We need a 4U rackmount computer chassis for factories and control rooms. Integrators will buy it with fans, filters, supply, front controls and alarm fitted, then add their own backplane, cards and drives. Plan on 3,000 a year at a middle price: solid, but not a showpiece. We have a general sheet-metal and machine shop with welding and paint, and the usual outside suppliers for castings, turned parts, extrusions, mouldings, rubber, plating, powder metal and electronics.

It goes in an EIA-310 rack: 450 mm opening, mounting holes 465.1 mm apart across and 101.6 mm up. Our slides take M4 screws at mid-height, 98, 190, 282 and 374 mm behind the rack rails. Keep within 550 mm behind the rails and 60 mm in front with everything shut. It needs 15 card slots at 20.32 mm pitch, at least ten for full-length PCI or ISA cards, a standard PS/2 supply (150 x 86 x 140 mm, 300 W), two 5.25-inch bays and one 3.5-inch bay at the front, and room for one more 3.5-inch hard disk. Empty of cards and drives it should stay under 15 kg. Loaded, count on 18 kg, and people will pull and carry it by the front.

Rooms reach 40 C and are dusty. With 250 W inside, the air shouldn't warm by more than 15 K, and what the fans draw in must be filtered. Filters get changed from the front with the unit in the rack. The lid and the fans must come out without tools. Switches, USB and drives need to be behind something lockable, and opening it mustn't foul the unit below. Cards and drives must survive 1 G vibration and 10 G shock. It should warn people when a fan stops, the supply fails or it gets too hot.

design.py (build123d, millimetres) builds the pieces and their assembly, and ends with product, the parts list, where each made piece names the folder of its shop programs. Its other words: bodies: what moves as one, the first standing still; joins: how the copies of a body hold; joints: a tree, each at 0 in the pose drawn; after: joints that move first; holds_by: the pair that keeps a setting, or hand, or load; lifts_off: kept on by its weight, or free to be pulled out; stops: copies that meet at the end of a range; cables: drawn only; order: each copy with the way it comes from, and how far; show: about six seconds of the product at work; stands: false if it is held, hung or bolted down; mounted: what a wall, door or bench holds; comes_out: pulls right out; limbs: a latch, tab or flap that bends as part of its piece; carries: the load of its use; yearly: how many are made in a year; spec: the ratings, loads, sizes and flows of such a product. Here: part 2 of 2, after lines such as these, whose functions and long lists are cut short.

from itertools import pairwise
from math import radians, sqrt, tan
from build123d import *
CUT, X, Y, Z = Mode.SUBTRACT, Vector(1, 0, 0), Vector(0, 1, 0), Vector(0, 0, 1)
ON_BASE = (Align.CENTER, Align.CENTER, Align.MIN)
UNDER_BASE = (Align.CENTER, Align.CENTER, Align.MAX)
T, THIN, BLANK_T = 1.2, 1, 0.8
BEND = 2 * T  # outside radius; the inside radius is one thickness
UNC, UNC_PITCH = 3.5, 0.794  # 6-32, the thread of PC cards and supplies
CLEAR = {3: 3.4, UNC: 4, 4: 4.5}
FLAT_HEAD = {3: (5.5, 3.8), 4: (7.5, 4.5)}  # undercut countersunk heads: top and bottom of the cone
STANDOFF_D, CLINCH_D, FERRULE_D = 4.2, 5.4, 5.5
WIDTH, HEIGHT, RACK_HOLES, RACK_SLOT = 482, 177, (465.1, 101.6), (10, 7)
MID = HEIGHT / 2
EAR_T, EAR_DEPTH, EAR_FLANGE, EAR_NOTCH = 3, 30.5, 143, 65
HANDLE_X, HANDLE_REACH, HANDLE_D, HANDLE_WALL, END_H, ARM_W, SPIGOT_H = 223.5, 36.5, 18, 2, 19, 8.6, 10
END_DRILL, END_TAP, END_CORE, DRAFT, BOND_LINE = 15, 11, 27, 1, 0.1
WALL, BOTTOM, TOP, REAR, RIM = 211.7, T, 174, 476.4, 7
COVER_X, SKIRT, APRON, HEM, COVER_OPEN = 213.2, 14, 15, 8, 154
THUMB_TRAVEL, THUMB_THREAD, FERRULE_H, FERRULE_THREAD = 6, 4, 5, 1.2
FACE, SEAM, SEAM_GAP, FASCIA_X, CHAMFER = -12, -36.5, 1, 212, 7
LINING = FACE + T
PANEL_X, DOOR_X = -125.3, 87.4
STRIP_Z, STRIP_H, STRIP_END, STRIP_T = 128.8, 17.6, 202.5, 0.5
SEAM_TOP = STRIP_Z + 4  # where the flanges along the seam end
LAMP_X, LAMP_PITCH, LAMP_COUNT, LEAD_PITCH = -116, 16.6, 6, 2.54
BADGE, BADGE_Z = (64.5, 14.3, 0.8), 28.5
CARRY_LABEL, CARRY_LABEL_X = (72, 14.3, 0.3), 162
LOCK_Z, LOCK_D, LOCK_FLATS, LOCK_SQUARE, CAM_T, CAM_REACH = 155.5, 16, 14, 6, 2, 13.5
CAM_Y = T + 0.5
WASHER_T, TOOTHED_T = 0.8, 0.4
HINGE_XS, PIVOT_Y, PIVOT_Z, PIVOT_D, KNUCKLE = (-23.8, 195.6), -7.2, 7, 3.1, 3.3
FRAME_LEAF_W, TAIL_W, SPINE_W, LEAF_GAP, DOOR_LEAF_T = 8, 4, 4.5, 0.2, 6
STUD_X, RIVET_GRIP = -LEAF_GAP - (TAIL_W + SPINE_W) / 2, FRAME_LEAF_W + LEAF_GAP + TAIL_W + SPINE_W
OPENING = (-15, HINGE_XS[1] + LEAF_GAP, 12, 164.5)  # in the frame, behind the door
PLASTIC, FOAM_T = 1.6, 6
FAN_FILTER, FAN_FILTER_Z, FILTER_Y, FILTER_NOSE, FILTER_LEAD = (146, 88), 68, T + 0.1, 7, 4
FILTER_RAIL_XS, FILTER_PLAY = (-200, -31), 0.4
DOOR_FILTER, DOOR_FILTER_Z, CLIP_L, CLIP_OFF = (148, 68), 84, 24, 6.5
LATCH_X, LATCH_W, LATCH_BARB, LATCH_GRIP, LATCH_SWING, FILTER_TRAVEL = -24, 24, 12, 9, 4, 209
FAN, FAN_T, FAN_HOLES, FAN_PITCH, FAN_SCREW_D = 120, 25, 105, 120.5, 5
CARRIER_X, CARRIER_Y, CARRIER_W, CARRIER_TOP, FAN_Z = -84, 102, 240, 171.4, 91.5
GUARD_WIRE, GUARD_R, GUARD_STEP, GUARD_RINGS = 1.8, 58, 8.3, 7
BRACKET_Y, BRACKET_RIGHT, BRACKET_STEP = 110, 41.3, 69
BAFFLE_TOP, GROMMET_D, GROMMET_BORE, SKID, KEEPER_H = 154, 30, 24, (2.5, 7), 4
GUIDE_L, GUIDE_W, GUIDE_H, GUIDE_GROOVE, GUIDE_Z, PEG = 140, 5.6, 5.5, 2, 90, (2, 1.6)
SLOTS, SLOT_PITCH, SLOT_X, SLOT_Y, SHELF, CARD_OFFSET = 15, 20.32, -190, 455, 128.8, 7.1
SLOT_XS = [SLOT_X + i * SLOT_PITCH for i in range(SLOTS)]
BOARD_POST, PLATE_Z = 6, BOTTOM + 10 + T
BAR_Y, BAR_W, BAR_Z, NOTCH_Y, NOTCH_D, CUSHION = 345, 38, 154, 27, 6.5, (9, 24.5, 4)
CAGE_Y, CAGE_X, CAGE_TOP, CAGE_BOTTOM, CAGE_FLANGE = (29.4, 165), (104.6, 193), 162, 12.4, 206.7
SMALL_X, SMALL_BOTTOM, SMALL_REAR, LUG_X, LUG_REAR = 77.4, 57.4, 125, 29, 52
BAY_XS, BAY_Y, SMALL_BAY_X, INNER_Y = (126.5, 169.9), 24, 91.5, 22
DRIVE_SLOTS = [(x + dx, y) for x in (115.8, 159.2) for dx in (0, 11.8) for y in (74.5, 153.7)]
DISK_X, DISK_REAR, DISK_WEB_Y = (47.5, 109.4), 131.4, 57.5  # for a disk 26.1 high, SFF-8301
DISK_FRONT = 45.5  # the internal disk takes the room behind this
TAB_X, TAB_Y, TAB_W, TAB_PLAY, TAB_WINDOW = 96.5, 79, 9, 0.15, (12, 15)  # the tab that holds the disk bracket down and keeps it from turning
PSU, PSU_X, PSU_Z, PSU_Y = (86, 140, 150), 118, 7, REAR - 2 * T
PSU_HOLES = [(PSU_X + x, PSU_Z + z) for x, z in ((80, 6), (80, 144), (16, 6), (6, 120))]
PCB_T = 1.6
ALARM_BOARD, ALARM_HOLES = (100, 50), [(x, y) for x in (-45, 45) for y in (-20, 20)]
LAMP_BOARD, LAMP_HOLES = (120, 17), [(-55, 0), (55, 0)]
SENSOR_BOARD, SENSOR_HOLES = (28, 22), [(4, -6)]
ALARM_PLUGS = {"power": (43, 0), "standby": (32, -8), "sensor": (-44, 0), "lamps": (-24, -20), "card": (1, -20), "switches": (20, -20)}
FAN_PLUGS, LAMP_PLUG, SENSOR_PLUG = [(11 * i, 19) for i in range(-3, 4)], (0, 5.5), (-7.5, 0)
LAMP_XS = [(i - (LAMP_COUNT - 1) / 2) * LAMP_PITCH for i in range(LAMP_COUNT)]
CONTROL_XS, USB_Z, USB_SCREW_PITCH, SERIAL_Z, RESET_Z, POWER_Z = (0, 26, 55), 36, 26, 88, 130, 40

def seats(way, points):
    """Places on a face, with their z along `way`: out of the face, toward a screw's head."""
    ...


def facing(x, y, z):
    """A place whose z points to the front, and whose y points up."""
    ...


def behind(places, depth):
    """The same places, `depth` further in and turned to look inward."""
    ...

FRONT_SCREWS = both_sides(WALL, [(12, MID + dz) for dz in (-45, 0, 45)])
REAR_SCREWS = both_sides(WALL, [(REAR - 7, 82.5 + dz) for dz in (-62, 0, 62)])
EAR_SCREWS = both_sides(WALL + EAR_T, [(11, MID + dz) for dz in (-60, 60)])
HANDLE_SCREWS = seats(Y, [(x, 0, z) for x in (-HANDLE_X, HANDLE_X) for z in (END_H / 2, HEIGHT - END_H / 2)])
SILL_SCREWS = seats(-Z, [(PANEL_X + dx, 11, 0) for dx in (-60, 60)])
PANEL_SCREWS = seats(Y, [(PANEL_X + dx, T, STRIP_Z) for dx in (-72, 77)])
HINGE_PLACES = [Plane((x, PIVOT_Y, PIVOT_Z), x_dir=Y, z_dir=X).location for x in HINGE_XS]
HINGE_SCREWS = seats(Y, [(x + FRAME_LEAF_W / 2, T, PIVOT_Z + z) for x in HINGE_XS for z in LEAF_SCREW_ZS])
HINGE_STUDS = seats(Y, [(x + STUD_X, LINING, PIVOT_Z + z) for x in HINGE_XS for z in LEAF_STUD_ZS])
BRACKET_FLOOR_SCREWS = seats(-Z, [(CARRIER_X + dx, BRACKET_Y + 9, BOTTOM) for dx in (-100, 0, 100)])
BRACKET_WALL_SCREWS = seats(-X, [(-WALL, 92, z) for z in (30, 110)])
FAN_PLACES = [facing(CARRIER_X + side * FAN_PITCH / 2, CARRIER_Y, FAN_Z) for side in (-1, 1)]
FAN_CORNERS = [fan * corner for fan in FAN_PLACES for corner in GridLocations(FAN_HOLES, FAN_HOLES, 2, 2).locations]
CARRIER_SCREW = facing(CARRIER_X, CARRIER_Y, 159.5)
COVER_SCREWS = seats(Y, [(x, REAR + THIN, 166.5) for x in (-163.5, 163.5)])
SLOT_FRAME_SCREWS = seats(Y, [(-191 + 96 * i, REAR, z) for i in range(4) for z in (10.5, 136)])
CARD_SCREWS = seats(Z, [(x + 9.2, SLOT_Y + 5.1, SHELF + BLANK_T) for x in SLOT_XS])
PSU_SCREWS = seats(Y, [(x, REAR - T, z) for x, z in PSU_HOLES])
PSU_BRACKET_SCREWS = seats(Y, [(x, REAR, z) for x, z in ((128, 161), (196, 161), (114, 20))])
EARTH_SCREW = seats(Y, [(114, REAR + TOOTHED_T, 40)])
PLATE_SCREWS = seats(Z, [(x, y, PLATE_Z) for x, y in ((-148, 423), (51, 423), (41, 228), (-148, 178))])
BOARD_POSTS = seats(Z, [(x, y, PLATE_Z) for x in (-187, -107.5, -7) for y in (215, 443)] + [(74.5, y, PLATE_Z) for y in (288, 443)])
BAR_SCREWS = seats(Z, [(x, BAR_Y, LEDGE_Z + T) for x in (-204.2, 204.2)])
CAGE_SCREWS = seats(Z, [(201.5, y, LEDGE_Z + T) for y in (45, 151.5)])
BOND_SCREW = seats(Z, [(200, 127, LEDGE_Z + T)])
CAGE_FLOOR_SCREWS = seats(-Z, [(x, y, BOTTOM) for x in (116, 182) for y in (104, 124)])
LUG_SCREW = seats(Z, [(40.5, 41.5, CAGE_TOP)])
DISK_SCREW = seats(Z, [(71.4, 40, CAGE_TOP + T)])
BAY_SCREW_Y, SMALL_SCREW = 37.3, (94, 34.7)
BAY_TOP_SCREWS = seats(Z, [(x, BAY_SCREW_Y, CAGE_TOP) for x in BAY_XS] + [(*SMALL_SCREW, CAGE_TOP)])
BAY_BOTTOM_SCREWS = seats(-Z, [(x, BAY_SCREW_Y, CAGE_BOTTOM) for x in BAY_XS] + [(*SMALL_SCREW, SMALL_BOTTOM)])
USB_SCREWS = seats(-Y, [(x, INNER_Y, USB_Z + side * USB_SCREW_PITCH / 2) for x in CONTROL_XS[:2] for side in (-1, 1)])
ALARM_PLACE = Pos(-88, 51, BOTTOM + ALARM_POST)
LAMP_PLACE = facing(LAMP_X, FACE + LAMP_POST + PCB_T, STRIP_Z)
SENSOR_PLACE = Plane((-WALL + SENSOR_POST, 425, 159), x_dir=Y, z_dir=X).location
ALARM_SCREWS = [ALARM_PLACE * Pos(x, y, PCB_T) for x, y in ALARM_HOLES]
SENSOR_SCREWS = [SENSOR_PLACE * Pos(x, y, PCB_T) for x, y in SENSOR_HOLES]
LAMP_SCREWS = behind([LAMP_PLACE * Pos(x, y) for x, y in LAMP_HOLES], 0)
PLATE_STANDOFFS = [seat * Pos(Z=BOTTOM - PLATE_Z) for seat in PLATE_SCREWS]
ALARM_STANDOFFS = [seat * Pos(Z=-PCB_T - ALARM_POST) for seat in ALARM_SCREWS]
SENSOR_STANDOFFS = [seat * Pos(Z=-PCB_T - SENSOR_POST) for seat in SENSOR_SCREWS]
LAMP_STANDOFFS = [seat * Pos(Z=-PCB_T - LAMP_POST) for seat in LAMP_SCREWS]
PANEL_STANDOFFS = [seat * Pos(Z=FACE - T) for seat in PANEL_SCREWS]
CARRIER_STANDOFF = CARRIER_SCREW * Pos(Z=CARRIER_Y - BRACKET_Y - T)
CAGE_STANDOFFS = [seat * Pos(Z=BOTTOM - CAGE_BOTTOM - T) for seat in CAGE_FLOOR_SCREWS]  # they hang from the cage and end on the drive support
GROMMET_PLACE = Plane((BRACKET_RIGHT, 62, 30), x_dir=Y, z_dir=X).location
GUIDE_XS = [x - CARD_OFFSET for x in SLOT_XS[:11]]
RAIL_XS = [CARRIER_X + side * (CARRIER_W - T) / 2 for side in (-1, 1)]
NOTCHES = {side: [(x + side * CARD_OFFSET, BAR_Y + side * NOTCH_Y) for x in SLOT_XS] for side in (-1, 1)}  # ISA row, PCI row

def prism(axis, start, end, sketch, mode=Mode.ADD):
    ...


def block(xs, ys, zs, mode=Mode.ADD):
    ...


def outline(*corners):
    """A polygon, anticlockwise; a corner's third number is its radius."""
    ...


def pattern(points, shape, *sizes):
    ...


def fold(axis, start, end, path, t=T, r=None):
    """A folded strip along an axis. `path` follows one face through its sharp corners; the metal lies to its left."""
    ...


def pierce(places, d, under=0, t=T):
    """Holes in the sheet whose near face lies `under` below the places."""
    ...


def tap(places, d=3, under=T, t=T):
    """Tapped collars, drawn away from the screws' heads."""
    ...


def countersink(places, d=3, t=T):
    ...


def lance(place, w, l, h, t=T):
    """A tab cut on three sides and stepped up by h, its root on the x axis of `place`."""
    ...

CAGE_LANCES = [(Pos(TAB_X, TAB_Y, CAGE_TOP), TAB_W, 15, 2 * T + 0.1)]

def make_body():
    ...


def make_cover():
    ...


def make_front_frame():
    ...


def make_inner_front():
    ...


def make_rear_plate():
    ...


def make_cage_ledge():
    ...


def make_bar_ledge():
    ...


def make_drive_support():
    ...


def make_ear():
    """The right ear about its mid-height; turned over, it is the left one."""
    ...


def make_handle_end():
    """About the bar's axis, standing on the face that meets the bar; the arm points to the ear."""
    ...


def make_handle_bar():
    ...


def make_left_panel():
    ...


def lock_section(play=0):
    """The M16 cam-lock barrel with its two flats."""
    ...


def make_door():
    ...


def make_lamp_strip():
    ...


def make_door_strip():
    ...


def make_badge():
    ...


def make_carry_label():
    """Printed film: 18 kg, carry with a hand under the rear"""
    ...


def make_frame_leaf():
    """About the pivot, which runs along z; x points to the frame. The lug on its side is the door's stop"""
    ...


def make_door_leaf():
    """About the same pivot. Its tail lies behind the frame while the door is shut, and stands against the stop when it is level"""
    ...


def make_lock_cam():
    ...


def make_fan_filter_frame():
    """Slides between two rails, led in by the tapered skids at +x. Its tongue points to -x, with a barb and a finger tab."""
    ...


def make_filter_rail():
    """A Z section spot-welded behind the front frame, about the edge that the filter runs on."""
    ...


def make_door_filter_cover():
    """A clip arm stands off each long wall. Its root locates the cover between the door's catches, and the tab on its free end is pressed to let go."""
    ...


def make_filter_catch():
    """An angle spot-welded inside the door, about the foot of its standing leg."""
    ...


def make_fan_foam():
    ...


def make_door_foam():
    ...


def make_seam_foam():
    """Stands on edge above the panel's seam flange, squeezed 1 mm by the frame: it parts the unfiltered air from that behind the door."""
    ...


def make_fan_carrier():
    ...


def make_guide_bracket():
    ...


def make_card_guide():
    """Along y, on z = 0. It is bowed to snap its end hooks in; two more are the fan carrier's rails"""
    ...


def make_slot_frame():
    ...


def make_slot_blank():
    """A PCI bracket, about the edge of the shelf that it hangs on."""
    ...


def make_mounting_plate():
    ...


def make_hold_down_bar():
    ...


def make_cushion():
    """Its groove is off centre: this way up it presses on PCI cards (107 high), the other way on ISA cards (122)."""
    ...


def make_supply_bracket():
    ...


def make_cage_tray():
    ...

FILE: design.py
def make_cage_top():
    left, right, sheet = SMALL_X - T, CAGE_X[1] - T, (CAGE_TOP - T, CAGE_TOP)
    front, rear = CAGE_Y
    with BuildPart() as top:
        prism("z", *sheet, outline((LUG_X, front, 3), (right - BEND, front), (right - BEND, rear), (CAGE_X[0], rear), (CAGE_X[0], SMALL_REAR), (left + BEND, SMALL_REAR), (left + BEND, DISK_FRONT), (DISK_X[0], DISK_FRONT), (DISK_X[0], LUG_REAR), (LUG_X, LUG_REAR, 3)))
        fold("y", front, rear, [(right, CAGE_TOP - 14), (right, CAGE_TOP), (right - 10, CAGE_TOP)])
        fold("y", DISK_WEB_Y, SMALL_REAR, [(left + 10, CAGE_TOP), (left, CAGE_TOP), (left, SMALL_BOTTOM + BEND)])
        prism("z", *sheet, pattern(DRIVE_SLOTS, SlotOverall, 13, 4, 90), CUT)
        spare = [(x, BAY_SCREW_Y) for x in (111, 141, 155.5, 184)] + [(86.5, 34), (84, 48.5), (84, 54.5), (84, 108.5)]
        prism("z", *sheet, pattern(spare, Circle, CLEAR[3] / 2), CUT)
        pierce(BAY_TOP_SCREWS, CLEAR[UNC])
        pierce(LUG_SCREW, CLEAR[3])
        tap(DISK_SCREW)
        for form in CAGE_LANCES:
            lance(*form)
    return top.part


def make_disk_bracket():
    (left, right), top, front = DISK_X, CAGE_TOP + T, CAGE_Y[0]
    slot, low = (78.6, 88.6), CAGE_TOP - 102.4 - T
    throat, rear = TAB_W / 2 + TAB_PLAY, 5.5
    mouth, fore = throat - TAB_WINDOW[0], rear - TAB_WINDOW[1]
    window = outline((mouth, fore), (throat, fore), (throat, rear), (-throat, rear), (-throat, 0), (mouth, -2.5))  # narrows to the tab's root
    with BuildPart() as bracket:
        fold("y", DISK_WEB_Y, DISK_REAR, [(left + 10, top), (left, top), (left, low), (SMALL_X - 2, low)])
        prism("z", CAGE_TOP, top, outline((left + BEND, front), (slot[0], front), (slot[0], 58.4), (slot[1], 58.4), (slot[1], 40), (right, 40, 2), (right, DISK_REAR, 2), (left + BEND, DISK_REAR)))
        block(slot, (92, 111.5), (CAGE_TOP, top), CUT)
        prism("z", CAGE_TOP, top, Pos(TAB_X, TAB_Y) * window, CUT)
        pierce(seats(Z, [(left + 8, y, z) for y in (63, 123) for z in (top, low + T)]), CLEAR[UNC])  # 3.5-inch disk, SFF-8301
        countersink(DISK_SCREW)
    return bracket.part


def make_blank(width, bottom, screw):
    """A bay's cover, about the middle of its face"""
    half, bend = (CAGE_TOP - bottom) / 2 - T, 2 * THIN
    with BuildPart() as blank:
        fold("x", 2.2 - width / 2, width / 2 - 2.2, [(20, half), (0, half), (0, -half), (20, -half)], THIN)
        block((-width / 2, width / 2), (0, THIN), (bend - half, half - bend))
        tap(seats(Z, [(*screw, half)]) + seats(-Z, [(*screw, -half)]), UNC, 0, THIN)
    return blank.part


def make_bay_blank():
    return make_blank(42.4, CAGE_BOTTOM, (0, BAY_SCREW_Y - BAY_Y))


def make_small_blank():
    return make_blank(26, SMALL_BOTTOM, (SMALL_SCREW[0] - SMALL_BAY_X, SMALL_SCREW[1] - BAY_Y))


# ---------------------------------------------------------------- Bare boards
def make_board(size, holes, leads=()):
    with BuildPart() as board:
        Box(*size, PCB_T, align=ON_BASE)
        prism("z", 0, PCB_T, pattern(holes, Circle, 1.6), CUT)
        if leads:
            prism("z", 0, PCB_T, pattern(leads, Circle, 0.45), CUT)
    return board.part


def make_alarm_board():
    return make_board(ALARM_BOARD, ALARM_HOLES)


def make_indicator_board():
    return make_board(LAMP_BOARD, LAMP_HOLES, [(x + side * LEAD_PITCH / 2, 0) for x in LAMP_XS for side in (-1, 1)])


def make_sensor_board():
    return make_board(SENSOR_BOARD, SENSOR_HOLES)


# ---------------------------------------------------------------- Bought parts
def turned(*profile):
    """Revolves a half section, given from the axis and back to it."""
    with BuildPart() as part:
        revolve(Plane.XZ * outline((0, profile[0][1]), *profile, (0, profile[-1][1])), Axis.Z)
    return part.part


def make_screw(d, length, head, top):
    with BuildPart() as screw:
        add(turned((d / 2, -length), *head))
        with Locations((0, 0, top)):
            for turn in (0, 90):
                Box(d * 0.9, d * 0.2, d * 0.3, rotation=(0, 0, turn), align=UNDER_BASE, mode=CUT)
    return screw.part


def make_flat_screw(d, length):
    head, neck = FLAT_HEAD[d]
    depth = (head - neck) / 2
    return make_screw(d, length, [(d / 2, -depth), (neck / 2, -depth), (head / 2, 0)], 0)


def make_pan_screw(d, length, head, height):
    return make_screw(d, length, [(d / 2, 0), (head / 2, 0), (head / 2, height, height / 2)], height)


def make_tube(outside, bore, low, high):
    with BuildPart() as tube:
        prism("z", low, high, pattern([(0, 0)], Circle, outside / 2) - pattern([(0, 0)], Circle, bore / 2))
    return tube.part


def make_board_post():
    with BuildPart() as post:
        prism("z", 0, BOARD_POST, pattern([(0, 0)], RegularPolygon, 2.5, 6, False))
        Cylinder(1.5, 4, align=UNDER_BASE)
        with Locations((0, 0, BOARD_POST)):
            Cylinder(1.5, 4.5, align=UNDER_BASE, mode=CUT)
    return post.part


def make_thumbscrew():
    """Drawn tight. Its shank is relieved, so that it stays captive behind the ferrule's thread."""
    return turned((1.5, -THIN - THUMB_THREAD), (1.5, -THIN), (1.15, -THIN), (1.15, FERRULE_H), (5.5, FERRULE_H, 0.5), (5.5, FERRULE_H + 6.5, 0.8))


def make_ferrule():
    """The screw's thread floats free in its bore, between the work and the keeping thread."""
    bore = FERRULE_H - FERRULE_THREAD
    return make_tube(FERRULE_D, 4, -0.9, 0) + make_tube(7.5, 4, 0, bore) + make_tube(7.5, 3, bore, FERRULE_H)

def make_grommet():
    lip = GROMMET_D + 5
    return make_tube(lip, GROMMET_BORE, -T - 2, -T) + make_tube(GROMMET_D, GROMMET_BORE, -T, 0) + make_tube(lip, GROMMET_BORE, 0, 2)


def make_fan_frame():
    with BuildPart() as frame:
        square = pattern([(0, 0)], RectangleRounded, FAN, FAN, 4)
        for low in (0, FAN_T - 4):
            prism("z", low, low + 4, square)
        prism("z", 0, FAN_T, square & pattern([(0, 0)], Circle, 62.5))
        prism("z", 0, FAN_T, pattern([(0, 0)], Circle, 58), CUT)
        prism("z", 0, FAN_T, pattern(GridLocations(FAN_HOLES, FAN_HOLES, 2, 2).local_locations, Circle, 2.15), CUT)
        block((-43, -37), (52, FAN / 2), (0, FAN_T), CUT)  # lead notch
        Cylinder(21, 3, align=ON_BASE)
        Cylinder(4, 14, align=ON_BASE)
        with PolarLocations(39, 4, 45):
            Box(40, 5, 3, align=ON_BASE)
    return frame.part


def make_fan_rotor():
    with BuildPart() as rotor:
        with Locations((0, 0, 13.5)):
            with PolarLocations(36, 7):
                Box(38, 26, 1.2, rotation=(38, 0, 0))
            Cylinder(21, 19)
            Cylinder(55.5, 19, mode=Mode.INTERSECT)
        Cylinder(4.05, 14, align=ON_BASE, mode=CUT)
    return rotor.part


def make_fan_guard():
    r, corner = GUARD_WIRE / 2, FAN_HOLES / sqrt(2)
    with BuildPart() as guard:
        with Locations((0, 0, r + 1.3)):
            for i in range(GUARD_RINGS):
                Torus(GUARD_R - i * GUARD_STEP, r)
        with Locations((0, 0, r)), PolarLocations(0, 4, 45):
            with Locations((2, 0)):
                Cylinder(r - 0.05, corner - 5, rotation=(0, 90, 0), align=ON_BASE)
            with Locations((corner, 0)):
                Cylinder(4.2, GUARD_WIRE)
                Cylinder(2.6, GUARD_WIRE, mode=CUT)
    return guard.part


def make_supply():
    (w, depth, h), left = PSU, PSU_X
    with BuildPart() as supply:
        block((left, left + w), (PSU_Y - depth, PSU_Y), (PSU_Z, PSU_Z + h))
        with BuildSketch() as grille:
            with Locations((left + w / 2 + 2, PSU_Z + 98)):
                for radius in (32, 24, 16):
                    Circle(radius)
                    Circle(radius - 4.5, mode=CUT)
        prism("y", PSU_Y - 2, PSU_Y, grille.sketch, CUT)
        prism("y", PSU_Y - 16, PSU_Y, pattern([(left + 58, PSU_Z + 34)], RectangleRounded, 17, 24.5, 3), CUT)  # IEC 60320 C14 inlet
        prism("y", PSU_Y - 8, PSU_Y, pattern(PSU_HOLES, Circle, UNC / 2), CUT)
    return supply.part


def make_lock_housing():
    """On the door's face, z toward the front."""
    with BuildPart() as housing:
        add(turned((11, 0), (11, 3, 1.2)))
        prism("z", FACE - CAM_Y + 0.1, 0, lock_section())
        prism("z", FACE - CAM_Y, 3, pattern([(0, 0)], Circle, 5.05), CUT)
    return housing.part

def make_lock_knob():
    back = FACE - CAM_Y
    with BuildPart() as knob:
        add(turned((5, back), (5, 3.1), (7.5, 3.1), (7.2, 12.5, 1)))
        wing = [(17.5, 3.3), (17.5, 7.5, 1.5), (7, 11.5)]
        prism("x", -2.2, 2.2, outline(*wing, *[(-y, *rest) for y, *rest in reversed(wing)]))
        prism("z", back - CAM_T + 0.1, back, pattern([(0, 0)], Rectangle, LOCK_SQUARE, LOCK_SQUARE))
        prism("z", back - CAM_T, back + 7, pattern([(0, 0)], Circle, 1.5), CUT)
        prism("z", 12, 13, pattern([(0, 0)], Circle, 5), CUT)
        block((-0.8, 0.8), (-3.5, 3.5), (6, 13), CUT)  # keyway
    return knob.part


def make_nut(flats, d, height):
    with BuildPart() as nut:
        prism("z", 0, height, pattern([(0, 0)], RegularPolygon, flats / 2, 6, False) - pattern([(0, 0)], Circle, d / 2))
    return nut.part


def make_usb_socket():
    """Two USB type A sockets on one lead, behind the panel at z = 0."""
    with BuildPart() as socket:
        Box(18, 18, 22, align=UNDER_BASE)
        Box(9, USB_SCREW_PITCH + 8, 6, align=UNDER_BASE)
        with GridLocations(8, 0, 2, 1):
            Box(5.1, 12.5, 9, align=UNDER_BASE, mode=CUT)
        with GridLocations(0, USB_SCREW_PITCH, 1, 2):
            Cylinder(1.5, 6, align=UNDER_BASE, mode=CUT)
    return socket.part


def make_push_button():
    with BuildPart() as button:
        add(turned((4.75, -14), (4.75, -T), (3.5, -T), (3.5, 3), (2, 3), (2, 8)))
        block((-3, 3), (-0.3, 0.3), (-19.1, -14))
    return button.part


def make_power_switch():
    with BuildPart() as switch:
        Box(19, 12.7, 11, align=UNDER_BASE)
        Box(21, 15, 2, align=ON_BASE)
        prism("y", -5, 5, outline((-8.3, 2), (8.3, 2), (8.3, 5.1), (-8.3, 3.1)))
        block((-3.9, 3.9), (-2.4, 2.4), (-17.1, -11))
        for side in (-1, 1):  # snap wings
            prism("y", -3, 3, outline(*[(side * x, z) for x, z in ((9.5, -7), (10.2, -T - 0.1), (9.5, -T - 0.1))][::side]))
    return switch.part


def make_lamp():
    with BuildPart() as lamp:
        add(turned((1.9, 0), (1.9, 1), (1.5, 1), (1.5, 5.15, 1.4)))
        with GridLocations(LEAD_PITCH, 0, 2, 1):
            Box(0.5, 0.5, 4, align=UNDER_BASE)
    return lamp.part


def make_rivet():
    return turned((2.6, -RIVET_GRIP - 1.8, 1.7), (2.6, -RIVET_GRIP), (1.5, -RIVET_GRIP), (1.5, 0), (2.6, 0), (2.6, 1.8, 1.7))


# ---------------------------------------------------------------- Assembly
COVER_PLACE, LOCK_PLACE = Pos(Y=COVER_OPEN), facing(DOOR_X, FACE, LOCK_Z)
FAN_FILTER_PLACE = Plane((PANEL_X, FILTER_Y, FAN_FILTER_Z), x_dir=-X, z_dir=Y).location
DOOR_FILTER_PLACE = Plane((DOOR_X, LINING, DOOR_FILTER_Z), x_dir=-X, z_dir=Y).location
FILTER_RAIL_PLACES = [Location((sum(FILTER_RAIL_XS) / 2, T, FAN_FILTER_Z), (0, turn, 0)) * Pos(Z=-FAN_FILTER[1] / 2 - FILTER_PLAY) for turn in (0, 180)]
HALF_TURN = Rot(Z=180)
FLAT_SCREWS = FRONT_SCREWS + REAR_SCREWS + SILL_SCREWS + HINGE_SCREWS + BRACKET_FLOOR_SCREWS + BRACKET_WALL_SCREWS + PSU_BRACKET_SCREWS + CAGE_SCREWS + DISK_SCREW + CAGE_FLOOR_SCREWS
CAM_SCREW = behind([LOCK_PLACE], CAM_Y - FACE + CAM_T + WASHER_T + TOOTHED_T)
PAN_SCREWS = (PANEL_SCREWS + SLOT_FRAME_SCREWS + PLATE_SCREWS + ALARM_SCREWS + BAR_SCREWS
              + BOND_SCREW + LUG_SCREW + USB_SCREWS + EARTH_SCREW + CAM_SCREW)
SHORT_SCREWS = LAMP_SCREWS + SENSOR_SCREWS
CASE_SCREWS = CARD_SCREWS + PSU_SCREWS + BAY_TOP_SCREWS + BAY_BOTTOM_SCREWS
FAN_SCREWS = behind(FAN_CORNERS, T) + [corner * Pos(Z=FAN_T + GUARD_WIRE) for corner in FAN_CORNERS]

if __name__ == "__main__":
    bar_ledge, filter_rail, ear, handle_end, handle_bar = make_bar_ledge(), make_filter_rail(), make_ear(), make_handle_end(), make_handle_bar()
    frame_leaf, door_leaf, catch, guide = make_frame_leaf(), make_door_leaf(), make_filter_catch(), make_card_guide()
    slot_blank, bay_blank, cushion = make_slot_blank(), make_bay_blank(), make_cushion()
    fan_frame, fan_rotor, fan_guard = make_fan_frame(), make_fan_rotor(), make_fan_guard()
    flat_screw, ear_screw, handle_screw = make_flat_screw(3, 5), make_flat_screw(4, 10), make_flat_screw(4, 12)
    pan_screw, short_screw = make_pan_screw(3, 6, 5.6, 2.4), make_pan_screw(3, 5, 5.6, 2.4)
    case_screw, fan_screw = make_pan_screw(UNC, 5, 7.8, 2.6), make_pan_screw(FAN_SCREW_D, 8, 7, 2)
    standoff = {length: make_tube(STANDOFF_D, 3, 0, length) for length in (4, 8, 10, 12)}
    clinch_nut = make_tube(7.9, 4, 0, 2) + make_tube(CLINCH_D, 4, -0.9, 0)
    ferrule, button_nut, hinge_nut = make_ferrule(), make_nut(10, 7, 1.8), make_nut(5.5, 3, 2.4)
    weld_stud = turned((2.25, 0), (2.25, 0.8), (1.5, 0.8), (1.5, 10))
    toothed_washer, thumbscrew, post, rivet = make_tube(6, 3.2, -TOOTHED_T, 0), make_thumbscrew(), make_board_post(), make_rivet()
    usb_socket, button, lamp = make_usb_socket(), make_push_button(), make_lamp()
    assembly = Compound(children=[
        Location() * make_body(),  # Body-1
        Location() * make_front_frame(),  # Front frame-1
        Location() * make_inner_front(),  # Inner front-1
        Location() * make_rear_plate(),  # Rear plate-1
        Location() * make_cage_ledge(),  # Cage ledge-1
        *[place * bar_ledge for place in (Location(), Pos(Y=2 * BAR_Y) * HALF_TURN)],  # Bar ledge
        Location() * make_drive_support(),  # Drive support-1
        COVER_PLACE * make_cover(),  # Cover-1
        *[Location((0, 0, MID), (0, turn, 0)) * ear for turn in (0, 180)],  # Ear
        *[Location((x, -EAR_T - HANDLE_REACH, z), (0, turn, 0)) * handle_end for x in (HANDLE_X, -HANDLE_X) for z, turn in ((HEIGHT - END_H, 0), (END_H, 180))],  # Handle end
        *[Pos(x, -EAR_T - HANDLE_REACH, END_H + BOND_LINE) * handle_bar for x in (HANDLE_X, -HANDLE_X)],  # Handle bar
        Location() * make_left_panel(),  # Left panel-1
        facing(LAMP_X, FACE, STRIP_Z) * make_lamp_strip(),  # Lamp strip-1
        Location() * make_door(),  # Door-1
        facing(DOOR_X, FACE, STRIP_Z) * make_door_strip(),  # Door strip-1
        facing(DOOR_X, FACE, BADGE_Z) * make_badge(),  # Badge-1
        facing(CARRY_LABEL_X, FACE, BADGE_Z) * make_carry_label(),  # Carry label-1
        *[place * frame_leaf for place in HINGE_PLACES],  # Frame leaf
        *[place * door_leaf for place in HINGE_PLACES],  # Door leaf
        *[place * Pos(Z=FRAME_LEAF_W) * rivet for place in HINGE_PLACES],  # Hinge rivet
        *[place * weld_stud for place in HINGE_STUDS],  # Weld stud
        *[place * Pos(Z=DOOR_LEAF_T) * hinge_nut for place in HINGE_STUDS],  # Hinge nut
        LOCK_PLACE * make_lock_housing(),  # Lock housing-1
        LOCK_PLACE * make_lock_knob(),  # Lock knob-1
        behind([LOCK_PLACE], T)[0] * make_nut(19, LOCK_D, 3),  # Lock nut-1
        facing(DOOR_X, CAM_Y + CAM_T, LOCK_Z) * make_lock_cam(),  # Lock cam-1
        *[place * filter_rail for place in FILTER_RAIL_PLACES],  # Filter rail
        FAN_FILTER_PLACE * make_fan_filter_frame(),  # Fan filter frame-1
        FAN_FILTER_PLACE * make_fan_foam(),  # Fan foam-1
        DOOR_FILTER_PLACE * make_door_filter_cover(),  # Door filter cover-1
        DOOR_FILTER_PLACE * make_door_foam(),  # Door foam-1
        *[DOOR_FILTER_PLACE * Rot(Z=turn) * Pos(Y=DOOR_FILTER[1] / 2 + CLIP_OFF) * catch for turn in (0, 180)],  # Filter catch
        Plane((SEAM - SEAM_GAP / 2 - FOAM_T, LINING, SEAM_TOP), x_dir=Y, z_dir=X).location * make_seam_foam(),  # Seam foam-1
        Location() * make_guide_bracket(),  # Guide bracket-1
        GROMMET_PLACE * make_grommet(),  # Grommet-1
        *[facing(x, BRACKET_Y, GUIDE_Z) * guide for x in RAIL_XS],  # Card guide
        *[facing(x, BRACKET_Y + T, GUIDE_Z) * Rot(Y=180) * guide for x in GUIDE_XS],  # Card guide
        Location() * make_fan_carrier(),  # Fan carrier-1
        *[place * Rot(Z=turn) * fan_frame for place, turn in zip(FAN_PLACES, (0, 180))],  # Fan
        *[place * fan_rotor for place in FAN_PLACES],  # Fan rotor
        *[place * Pos(Z=FAN_T) * fan_guard for place in FAN_PLACES],  # Fan guard
        Location() * make_slot_frame(),  # Slot frame-1
        *[Pos(x, SLOT_Y, SHELF) * slot_blank for x in SLOT_XS],  # Slot blank
        Location() * make_mounting_plate(),  # Mounting plate-1
        Location() * make_hold_down_bar(),  # Hold-down bar-1
        *[Pos(x, y, BAR_Z) * cushion for x, y in NOTCHES[1]],  # Cushion
        Location() * make_supply_bracket(),  # Supply bracket-1
        Location() * make_supply(),  # Power supply-1
        Location() * make_cage_tray(),  # Cage tray-1
        Location() * make_cage_top(),  # Cage top-1
        Location() * make_disk_bracket(),  # Disk bracket-1
        *[Pos(x, BAY_Y, (CAGE_TOP + CAGE_BOTTOM) / 2) * bay_blank for x in BAY_XS],  # Bay blank
        Pos(SMALL_BAY_X, BAY_Y, (CAGE_TOP + SMALL_BOTTOM) / 2) * make_small_blank(),  # Small blank-1
        ALARM_PLACE * make_alarm_board(),  # Alarm board-1
        LAMP_PLACE * make_indicator_board(),  # Indicator board-1
        SENSOR_PLACE * make_sensor_board(),  # Sensor board-1
        *[LAMP_PLACE * Pos(x, 0, PCB_T) * lamp for x in LAMP_XS[:3]],  # Status LED
        *[LAMP_PLACE * Pos(x, 0, PCB_T) * lamp for x in LAMP_XS[3:]],  # LED
        *[facing(x, INNER_Y + T, USB_Z) * usb_socket for x in CONTROL_XS[:2]],  # USB socket
        *[facing(x, INNER_Y, RESET_Z) * button for x in CONTROL_XS[::2]],  # Reset button
        *[facing(x, INNER_Y, RESET_Z) * button_nut for x in CONTROL_XS[::2]],  # Button nut
        facing(CONTROL_XS[2], INNER_Y, POWER_Z) * Rot(Z=90) * make_power_switch(),  # Power switch-1
        *[place * ferrule for place in [COVER_PLACE * seat for seat in COVER_SCREWS] + [CARRIER_SCREW]],  # Ferrule
        *[place * thumbscrew for place in [COVER_PLACE * seat * Pos(Z=THUMB_TRAVEL) for seat in COVER_SCREWS] + [CARRIER_SCREW]],  # Thumbscrew
        *[place * standoff[10] for place in PLATE_STANDOFFS + CAGE_STANDOFFS],  # Plate standoff
        *[place * standoff[8] for place in ALARM_STANDOFFS + [CARRIER_STANDOFF]],  # Standoff

        *[place * standoff[4] for place in SENSOR_STANDOFFS],  # Sensor standoff
        *[place * standoff[4] for place in LAMP_STANDOFFS],  # Lamp standoff
        *[place * standoff[12] for place in PANEL_STANDOFFS],  # Panel standoff
        *[place * clinch_nut for place in behind(EAR_SCREWS, EAR_T + 2 * T)],  # Clinch nut
        *[place * post for place in BOARD_POSTS],  # Board post
        *[place * flat_screw for place in FLAT_SCREWS],  # Flat screw
        *[place * ear_screw for place in EAR_SCREWS],  # Ear screw
        *[place * handle_screw for place in HANDLE_SCREWS],  # Handle screw
        *[place * pan_screw for place in PAN_SCREWS],  # Pan screw
        *[place * short_screw for place in SHORT_SCREWS],  # Short screw
        *[place * case_screw for place in CASE_SCREWS],  # Case screw
        *[place * fan_screw for place in FAN_SCREWS],  # Fan screw
        *[place * toothed_washer for place in EARTH_SCREW + CAM_SCREW],  # Toothed washer
        CAM_SCREW[0] * make_tube(9, 3.2, -TOOTHED_T - WASHER_T, -TOOTHED_T),  # Cam washer-1
    ])


def copies(name, first, last=None):
    """Names of copies first to last; one number counts from 1."""
    return [f"{name}-{i}" for i in (range(first, last + 1) if last else range(1, first + 1))]


def screws(*groups):
    """Names of the screws at these places."""
    kinds = {"Flat screw": FLAT_SCREWS, "Ear screw": EAR_SCREWS, "Handle screw": HANDLE_SCREWS, "Pan screw": PAN_SCREWS,
             "Short screw": SHORT_SCREWS, "Case screw": CASE_SCREWS, "Fan screw": FAN_SCREWS}
    return [f"{name}-{i}" for group in groups for seat in group for name, places in kinds.items() for i, place in enumerate(places, 1) if place is seat]


def put(names, way=None, travel=30):
    step = {"put": [names] if isinstance(names, str) else names}
    return step if way is None else step | ({"path": way} if isinstance(way, list) else {"from": tuple(way), "travel": travel})


def drive(*groups):
    """Steps that put screws in along their axes, one for each direction."""
    ways = {}
    for seat in (seat for group in groups for seat in group):
        ways.setdefault(tuple(round(c) for c in seat.z_axis.direction), []).extend(screws([seat]))
    return [put(names, way, 12) for way, names in ways.items()]


def group(name, *steps):
    return {"group": name, "steps": list(steps)}


def made(material, finish, *names):
    return {name: {"folder": name.lower().replace(" ", "_").replace("-", "_"), "material": material, "finish": finish} for name in names}


def bought(name, finish="zinc steel", material="steel", **more):
    return {"bought": name, "finish": finish, "material": material, **more}


def thread(d, pitch, start, end, male=True):
    return {"male": male, "d": d, "pitch": pitch, "from": [0, 0, start], "to": [0, 0, end]}


def lead(d, start, *stops, body="case"):
    """Each stop is a point and a direction."""
    return {"d": d, "finish": "black plastic", "through": [[body, *start], *(["case", *stop] for stop in stops)]}


def plug(at, pin=0):
    """A lead's last stop, in a header of the alarm board."""
    return ALARM_PLACE.position + Vector(at) + X * pin + Z * (PCB_T + PLUG_H), -Z

def grommet(dy, dz, way=-X):
    """A lead's stop in the baffle's grommet."""
    return (GROMMET_PLACE * Pos(dy, dz)).position, way


PLUG_H = 4  # where a wire's contact sits in its header
SWITCH_LEADS = [  # terminal, the stop on its way, and the header's pin: power, reset, alarm reset
    ((CONTROL_XS[2], INNER_Y + 17, POWER_Z), Y, grommet(-7, 5), -4),
    ((CONTROL_XS[0], INNER_Y + 19, RESET_Z), -Z, (Vector(-20, 50, 80), -X), 0),
    ((CONTROL_XS[2], INNER_Y + 19, RESET_Z), -Z, grommet(-1, 9), 4)]
LAMPS = copies("Status LED", 3) + copies("LED", 3)
PAINT, THUMB_TURNS = "light grey paint", THUMB_TRAVEL / 0.5 * 360
FAN_NAME, LOCK_NAME = "axial fan 120 x 25, 12 V 4 W, 85 CFM, with tachometer", "quarter-turn wing cam lock M16, keyed"
PIVOT = (DOOR_X, PIVOT_Y, PIVOT_Z)
LATCH_TAB = PANEL_X - OPENING[0]

product = {
    "name": "4U rackmount industrial computer chassis",
    "yearly": 3000,
    "stands": False,
    "mounted": copies("Ear", 2),
    "pieces": {
        **made("galvanised steel DX51D", "zinc steel", "Body", "Front frame", "Inner front", "Rear plate", "Cage ledge", "Bar ledge", "Drive support", "Guide bracket",
               "Filter rail", "Fan carrier", "Slot frame", "Slot blank", "Mounting plate", "Hold-down bar", "Supply bracket", "Cage tray", "Cage top", "Disk bracket", "Lock cam"),
        **made("steel DC01", PAINT, "Cover", "Left panel", "Door", "Filter catch", "Bay blank", "Small blank"),
        **made("steel S355MC", PAINT, "Ear"),
        **made("sintered steel", "blackened steel", "Frame leaf", "Door leaf"),
        **made("zinc", PAINT, "Handle end"),
        **made("aluminium 6063-T6", "aluminium", "Handle bar"),
        **made("aluminium 5052-H32", "aluminium", "Badge"),
        **made("PC", "light grey plastic", "Lamp strip", "Door strip"),
        **made("PC", "black plastic", "Carry label"),
        **made("ABS V0", "black plastic", "Fan filter frame", "Door filter cover"),
        **made("PA6 V0", "black plastic", "Card guide"),
        **made("foam", "black foam", "Fan foam", "Door foam", "Seam foam"),
        **made("rubber NBR", "black rubber", "Cushion"),
        **made("FR4", "green plastic", "Alarm board", "Indicator board", "Sensor board"),
        "Fan": bought(FAN_NAME, "dark grey plastic", "PBT-GF30", grams=110),
        "Fan rotor": bought(FAN_NAME, "dark grey plastic", "PBT-GF30", grams=60),
        "Fan guard": bought("wire finger guard for 120 mm fans", "chrome", grams=35),
        "Power supply": bought("ATX power supply PS/2, 100-240 V 300 W, enclosed, with fan, fuse and earthed IEC inlet", grams=1500, threads=[
            {"male": False, "d": UNC, "pitch": UNC_PITCH, "from": [x, PSU_Y, z], "to": [x, PSU_Y - 8, z]} for x, z in PSU_HOLES]),
        "Grommet": bought("rubber grommet for a 30 mm hole, bore 24", "black rubber", "rubber"),
        "Lock housing": bought(LOCK_NAME, "chrome", "zinc", threads=[thread(LOCK_D, 1, 0, FACE)]),
        "Lock knob": bought(LOCK_NAME, "chrome", "zinc", threads=[thread(3, 0.5, FACE - CAM_Y - CAM_T + 0.1, FACE - CAM_Y + 7, False)]),
        "Lock nut": bought("cam lock nut M16 x 1", threads=[thread(LOCK_D, 1, 0, 3, False)]),
        "Ferrule": bought("self-clinching tapped retainer for captive screws M3", threads=[thread(3, 0.5, FERRULE_H - FERRULE_THREAD, FERRULE_H, False)]),
        "Thumbscrew": bought("captive knurled thumbscrew M3 x 10", threads=[thread(3, 0.5, -THIN, -THIN - THUMB_THREAD)]),
        "USB socket": bought("panel-mount double USB 2.0 type A socket with 9-pin lead", "black plastic", "PVC", threads=[
            {"male": False, "d": 3, "pitch": 0.5, "from": [0, y, 0], "to": [0, y, -6]} for y in (-USB_SCREW_PITCH / 2, USB_SCREW_PITCH / 2)]),
        "Reset button": bought("momentary push button switch, M7 bush, 24 V 1 A", "black plastic", "PA6", threads=[thread(7, 0.75, -T, 3)]),
        "Button nut": bought("panel nut M7 x 0.75", threads=[thread(7, 0.75, 0, 1.8, False)]),
        "Power switch": bought("momentary snap-in rocker switch for a 19.2 x 13 cut-out, 24 V 1 A", "black plastic", "PA6"),
        "Status LED": bought("two-lead red and green LED 3 mm", "green plastic", "resin"),
        "LED": {"bought": "LED 3", "finish": "green plastic"},
        "Hinge rivet": {"bought": "RIVET 3x16.7"},  # semi-tubular, so that setting it doesn't swell it in the knuckles; drawn solid
        "Weld stud": bought("capacitor-discharge weld stud ISO 13918 PT M3 x 10", "copper", threads=[thread(3, 0.5, 0.8, 10)]),
        "Hinge nut": bought("hexagon nut ISO 4032 M3, with locking patch", threads=[thread(3, 0.5, 0, 2.4, False)]),
        "Plate standoff": {"bought": "STANDOFF M3x10"},
        "Standoff": {"bought": "STANDOFF M3x8"},
        "Sensor standoff": {"bought": "STANDOFF M3x4"},
        "Lamp standoff": {"bought": "STANDOFF M3x4"},
        "Panel standoff": {"bought": "STANDOFF M3x12"},
        "Clinch nut": {"bought": "CLINCH M4"},
        "Board post": bought("hexagon spacer M3 x 6, male-female", "brass", "brass", threads=[thread(3, 0.5, 0, -4), thread(3, 0.5, BOARD_POST, BOARD_POST - 4.5, False)]),
        "Flat screw": bought("undercut countersunk screw M3 x 5, cross recess", threads=[thread(3, 0.5, -0.9, -5)]),
        "Ear screw": bought("undercut countersunk screw M4 x 10, cross recess", threads=[thread(4, 0.7, -1.5, -10)]),
        "Handle screw": bought("undercut countersunk screw M4 x 12, cross recess, with locking patch", threads=[thread(4, 0.7, -1.5, -12)]),
        "Pan screw": {"bought": "ISO7045 M3x6"},
        "Short screw": {"bought": "ISO7045 M3x5"},
        "Case screw": bought("computer case screw 6-32 x 3/16", threads=[thread(UNC, UNC_PITCH, 0, -5)]),
        "Fan screw": bought("self-tapping fan screw 5 x 8", threads=[thread(FAN_SCREW_D, -1.6, 0, -8)]),
        "Toothed washer": bought("toothed lock washer DIN 6798 A M3"),
        "Cam washer": bought("large washer ISO 7093 M3"),
    },
    "bodies": {
        "case": [],
        "cover": ["Cover-1", *copies("Ferrule", 2)],
        "left thumbscrew": ["Thumbscrew-1"],
        "right thumbscrew": ["Thumbscrew-2"],
        "door": ["Door-1", "Door strip-1", "Badge-1", "Carry label-1", *copies("Door leaf", 2), *copies("Weld stud", 4), *copies("Hinge nut", 4),
                 "Lock housing-1", "Lock nut-1", "Door filter cover-1", "Door foam-1", *copies("Filter catch", 2)],
        "lock": ["Lock knob-1", "Lock cam-1", "Cam washer-1", "Toothed washer-2", *screws(CAM_SCREW)],
        "fan unit": ["Fan carrier-1", "Ferrule-3", *copies("Fan", 2), *copies("Fan guard", 2), *screws(FAN_SCREWS)],
        "fan thumbscrew": ["Thumbscrew-3"],
        "left rotor": ["Fan rotor-1"],
        "right rotor": ["Fan rotor-2"],
        "filter": ["Fan filter frame-1", "Fan foam-1"],
    },
    "joins": [[name, host, kind] for kind, host, names in [
        ("weld", "Body-1", ["Inner front-1", "Cage ledge-1", "Drive support-1", *copies("Bar ledge", 2)]),  # sheet is spot-welded
        ("weld", "Front frame-1", copies("Filter rail", 2)),
        ("weld", "Door-1", copies("Weld stud", 4) + copies("Filter catch", 2)),
        ("weld", "Cage tray-1", ["Cage top-1"]),
        # Standoffs, nuts and ferrules are self-clinching: the sheet flows into a groove in a shank that is drawn plain
        ("press", "Body-1", [*copies("Plate standoff", 4), *copies("Standoff", 4), "Sensor standoff-1"]),
        ("press", "Left panel-1", copies("Lamp standoff", 2) + copies("Panel standoff", 2)),
        ("press", "Front frame-1", copies("Clinch nut", 4)),
        ("press", "Guide bracket-1", ["Standoff-5"]),
        ("press", "Cage tray-1", copies("Plate standoff", 5, 8)),
        ("press", "Cover-1", copies("Ferrule", 2)),
        ("press", "Fan carrier-1", ["Ferrule-3"]),
        ("press", "Fan filter frame-1", ["Fan foam-1"]),
        ("press", "Door filter cover-1", ["Door foam-1"]),
        ("glue", "Handle bar-1", copies("Handle end", 2)),  # epoxy on the spigots
        ("glue", "Handle bar-2", copies("Handle end", 3, 4)),
        ("glue", "Left panel-1", ["Lamp strip-1", "Seam foam-1"]),
        ("glue", "Door-1", ["Door strip-1", "Badge-1", "Carry label-1"]),
        ("snap", "Guide bracket-1", copies("Card guide", 13) + ["Grommet-1"]),
        ("snap", "Hold-down bar-1", copies("Cushion", SLOTS)),
        ("snap", "Door filter cover-1", copies("Filter catch", 2)),
        ("snap", "Inner front-1", ["Power switch-1"]),
        ("solder", "Indicator board-1", LAMPS),
    ] for name in names],
    "joints": [
        # Drawn back 5 mm, its hem is out from under panel and door, and it only lies on the rims
        {"name": "cover", "type": "slide", "on": "case", "moves": "cover", "at": (0, COVER_OPEN, TOP), "axis": Y, "range": [-COVER_OPEN, 0], "lifts_off": True},
        # Each leaves its ferrule's thread, floats, and then screws into the rear plate
        *[{"name": name, "type": "screw", "on": "cover", "moves": name, "at": (COVER_PLACE * seat).position, "axis": -Y, "pitch": 0.5, "range": [0, THUMB_TURNS],
           "after": {"cover": -COVER_OPEN}, "comes_out": True} for name, seat in zip(("left thumbscrew", "right thumbscrew"), COVER_SCREWS)],
        {"name": "door", "type": "hinge", "on": "case", "moves": "door", "at": PIVOT, "axis": X, "range": [0, 90], "after": {"lock": 90}, "holds_by": ["Lock cam-1", "Front frame-1"]},
        {"name": "lock", "type": "hinge", "on": "door", "moves": "lock", "at": LOCK_PLACE.position, "axis": Y, "range": [0, 90], "holds_by": ["Lock knob-1", "Lock housing-1"]},
        {"name": "fan unit", "type": "slide", "on": "case", "moves": "fan unit", "at": CARRIER_SCREW.position, "axis": Z, "range": [0, GUIDE_Z + GUIDE_L / 2], "after": {"fan thumbscrew": THUMB_TURNS},
         "comes_out": True, "holds_by": "hand"},
        # It comes out of the standoff only; it stays captive in the carrier's ferrule and rises with the fan unit
        {"name": "fan thumbscrew", "type": "screw", "on": "case", "moves": "fan thumbscrew", "at": CARRIER_SCREW.position, "axis": -Y, "pitch": 0.5, "range": [0, THUMB_TURNS], "comes_out": True},
        *[{"name": name, "type": "hinge", "on": "fan unit", "moves": name, "at": place.position, "axis": -Y} for name, place in zip(("left rotor", "right rotor"), FAN_PLACES)],
        # At the end of this range it is free of its rails, and is lifted out forward through the door's opening
        {"name": "filter", "type": "slide", "on": "case", "moves": "filter", "at": FAN_FILTER_PLACE.position, "axis": X, "range": [0, FILTER_TRAVEL], "after": {"lock": 90, "door": 90, "filter latch": LATCH_SWING}, "comes_out": True},
    ],
    "limbs": [{"name": "filter latch", "of": "Fan filter frame-1", "box": [[LATCH_TAB - 3, -LATCH_W, -LATCH_GRIP - 1], [-FAN_FILTER[0] / 2 - 0.5, LATCH_W, 3]],
               "at": [PANEL_X + FAN_FILTER[0] / 2 + 0.5, FILTER_Y + PLASTIC / 2, FAN_FILTER_Z], "axis": Z, "range": [0, LATCH_SWING]}],
    "stops": [{"joint": "cover", "at": -COVER_OPEN, "between": ["Cover-1", "Rear plate-1"]},
              {"joint": "door", "at": 0, "between": ["Door-1", "Front frame-1"]},
              *[{"joint": "door", "at": 90, "between": [f"Door leaf-{i}", f"Frame leaf-{i}"]} for i in (1, 2)],
              {"joint": "fan unit", "at": 0, "between": ["Fan carrier-1", "Guide bracket-1"]},
              *[{"joint": "filter", "at": at, "between": ["filter latch", "Front frame-1"]} for at in (0, FILTER_TRAVEL)]],
    "cables": [
        lead(5, ((PSU_X + 20, PSU_Y - PSU[1], 30), -Y), ((90, 200, 30), -Y), ((66, 100, 33), -Y), grommet(6, 4), ((-15, 60, 38), -X), plug(ALARM_PLUGS["power"])),  # a drive lead of the supply
        lead(3, ((SENSOR_PLACE * Pos(*SENSOR_PLUG, PCB_T + 2.5)).position, -Y), ((-205, 395, 130), -Z), ((-205, 395, 45), -Z), ((-205, 365, 17), -Y), ((-205, 150, 17), -Y), ((-180, 121, 16), X),
             ((25, 121, 16), X), ((55, 92, 22), -Y), grommet(7, -4), ((-15, 66, 42), -X), ((-105, 55, 44), -X), plug(ALARM_PLUGS["sensor"])),
        lead(4, ((LAMP_PLACE * Pos(*LAMP_PLUG, -PLUG_H)).position, Y), ((LAMP_X, 12, STRIP_Z + LAMP_PLUG[1]), Y), ((LAMP_X, 28, 105), -Z), plug(ALARM_PLUGS["lamps"])),
        *[lead(1.4, (Vector(at) + X * 2 * pole, way), (stop + Y * pole, onward), ((-45, 40 + pin + 2 * pole, 50 - pin), -X), plug(ALARM_PLUGS["switches"], pin + pole))
          for at, way, (stop, onward), pin in SWITCH_LEADS for pole in (-1, 1)],
        *[lead(3, ((fan * Pos(0, -FAN / 2, FAN_T / 2)).position, -Z), ((CARRIER_X, 94, z), way), ((CARRIER_X + 85 * way.X, 94, z), way), ((CARRIER_X + 85 * way.X, 80, z + 8), -way),
               ((plug(at)[0].X + 8 * way.X, 71, 28), -way), plug(at), body="fan unit")  # looped, so that the carrier lifts out before they are unplugged
          for fan, at, way, z in zip(FAN_PLACES, FAN_PLUGS, (X, -X), (10, 17))],
        # These end loose on the mounting plate, for the buyer's backplane and processor card; their plugs are left off
        lead(10, ((PSU_X + 45, PSU_Y - PSU[1], 60), -Y), ((120, 250, 45), -X), ((85, 270, PLATE_Z + 5), Y)),
        lead(3, ((0, 330, PLATE_Z + 1.5), -Y), ((62, 130, 18), -Y), grommet(2, -9), ((-20, 52, 20), -X), ((-45, 26, 30), -X), ((-70, 24, 30), -X), plug(ALARM_PLUGS["card"])),
        lead(3, ((10, 330, PLATE_Z + 1.5), -Y), ((70, 130, 20), -Y), grommet(2, -3), ((-25, 52, 32), -X), plug(ALARM_PLUGS["standby"])),
        *[lead(4, ((x, INNER_Y + T + 22, USB_Z), Y), grommet(*at, X), ((80 + x / 4, 110, 42), Y), ((x + 25, 330, PLATE_Z + 2), Y)) for x, at in zip(CONTROL_XS, ((-4, -6), (-5, 0)))],
    ],
    "carries": [{"on": copies("Handle bar", 2), "newtons": 185}],
    "spec": {"size": [WIDTH, None, HEIGHT], "grams": 13600, "volts": 230, "watts": 300, "mates": [[ear, "rack 19"] for ear in copies("Ear", 2)]},
    "order": [
        put("Body-1"),
        put(["Inner front-1", "Cage ledge-1", *copies("Bar ledge", 2), "Drive support-1"], -Y, 400),
        put([*copies("Plate standoff", 4), *copies("Standoff", 4)], -Z), put("Sensor standoff-1", -X),
        put(copies("USB socket", 2) + copies("Reset button", 2), Y), *drive(USB_SCREWS), put([*copies("Button nut", 2), "Power switch-1"], -Y),
        *[group(f"hinge {i}", put(f"Frame leaf-{i}"), put(f"Door leaf-{i}", -X), put(f"Hinge rivet-{i}", X)) for i in (1, 2)],
        group("lock", put(["Lock housing-1", "Lock knob-1"])),
        group("door filter", put("Door filter cover-1"), put("Door foam-1", -Y)),
        group("door", put("Door-1"), put(copies("Weld stud", 4) + copies("Filter catch", 2), Y), put(["Door strip-1", "Badge-1", "Carry label-1"], -Y),
              put("@hinge 1", Y), put("@hinge 2", Y), put(copies("Hinge nut", 4), Y),
              put("@lock", -Y), put("Lock nut-1", Y), put("@door filter", Y)),
        group("filter", put("Fan filter frame-1"), put("Fan foam-1", -Y)),
        group("front", put("Front frame-1"), put(copies("Clinch nut", 2), X), put(copies("Clinch nut", 3, 4), -X),
              put(copies("Filter rail", 2), Y), put("@filter", [[FILTER_TRAVEL, 0, 0], [0, -40, 0]]),
              put("@door", -Y), *drive(HINGE_SCREWS), put("Lock cam-1", Y), put("Cam washer-1", Y), put("Toothed washer-2", Y), *drive(CAM_SCREW)),
        put("@front", -Y, 40), *drive(FRONT_SCREWS),
        group("indicators", put("Indicator board-1"), put(LAMPS, -Y)),
        group("panel", put("Left panel-1"), put(copies("Lamp standoff", 2) + copies("Panel standoff", 2), -Y), put("Lamp strip-1", -Y), put("Seam foam-1", Y), put("@indicators", Y), *drive(LAMP_SCREWS)),
        put("@panel", -Y, 40), *drive(SILL_SCREWS, PANEL_SCREWS),
        group("guides", put("Guide bracket-1"), put("Standoff-5", Y), put("Grommet-1", X), put(copies("Card guide", 2), -Y), put(copies("Card guide", 3, 13), Y)),
        put("@guides", [[6.5, 0, 0], [0, 30, 0], [0, 0, 180]]), *drive(BRACKET_FLOOR_SCREWS, BRACKET_WALL_SCREWS),
        put("Mounting plate-1", [[0, 0, 5], [16, 0, 0], [0, 0, 180]]), *drive(PLATE_SCREWS), put(copies("Board post", len(BOARD_POSTS)), Z),
        put("Alarm board-1", Z, 180), put("Sensor board-1", X), *drive(ALARM_SCREWS, SENSOR_SCREWS),
        group("rear", put("Rear plate-1"), put("Slot frame-1", -Y), put("Toothed washer-1", Y), *drive(SLOT_FRAME_SCREWS, EARTH_SCREW)),
        put("@rear", Y, 40), *drive(REAR_SCREWS),
        put(copies("Slot blank", SLOTS), Z, 180), *drive(CARD_SCREWS),

        group("supply", put("Power supply-1"), put("Supply bracket-1", Y), *drive(PSU_SCREWS)),
        put("@supply", [[0, -24, 0], [0, 0, 7.7], [-3.5, 0, 0], [0, 0, 180]]), *drive(PSU_BRACKET_SCREWS),
        group("fan unit", put("Fan carrier-1"), put("Ferrule-3", -Y), put(["Fan-1", "Fan rotor-1"], -Y), put(["Fan-2", "Fan rotor-2"], -Y),
              put(copies("Fan guard", 2), -Y), *drive(FAN_SCREWS)),
        put("@fan unit", Z, 180), put("Thumbscrew-3", -Y, 12),  # the screw comes with its ferrule, and is only tightened here
        group("cage", put("Cage tray-1"), put(copies("Plate standoff", 5, 8), Z), put("Cage top-1", Z), put([*copies("Bay blank", 2), "Small blank-1"], -Y), *drive(BAY_TOP_SCREWS, BAY_BOTTOM_SCREWS)),
        put("@cage", Z, 180), *drive(CAGE_SCREWS, BOND_SCREW, LUG_SCREW, CAGE_FLOOR_SCREWS),
        put("Disk bracket-1", [[0, 8.8, 0], [0, 0, 130]]), *drive(DISK_SCREW),
        group("bar", put("Hold-down bar-1"), put(copies("Cushion", SLOTS), Y)),
        put("@bar", Z, 60), *drive(BAR_SCREWS),
        group("right handle", put("Handle bar-1"), put("Handle end-1", Z), put("Handle end-2", -Z), put("Ear-1", Y), *drive(HANDLE_SCREWS[2:])),
        group("left handle", put("Handle bar-2"), put("Handle end-3", Z), put("Handle end-4", -Z), put("Ear-2", Y), *drive(HANDLE_SCREWS[:2])),
        put("@right handle", X), put("@left handle", -X), *drive(EAR_SCREWS),
        group("cover", put("Cover-1"), put(copies("Ferrule", 2), Y), put(copies("Thumbscrew", 2), Y)),
        put("@cover", Z),
    ],
    "show": [
        {"move": {"cover": -COVER_OPEN}, "seconds": 1},
        {"move": {"lock": 90}, "seconds": 0.5},
        {"move": {"door": 90}, "seconds": 1},
        {"light": True, "seconds": 0.5},
        {"move": {"cover": 0}, "seconds": 1},
        {"move": {"left rotor": 1440, "right rotor": 1440}, "seconds": 1.5, "steady": True},
        {"move": {"door": 0}, "seconds": 0.8},
        {"move": {"lock": 0}, "seconds": 0.4},
    ],
}
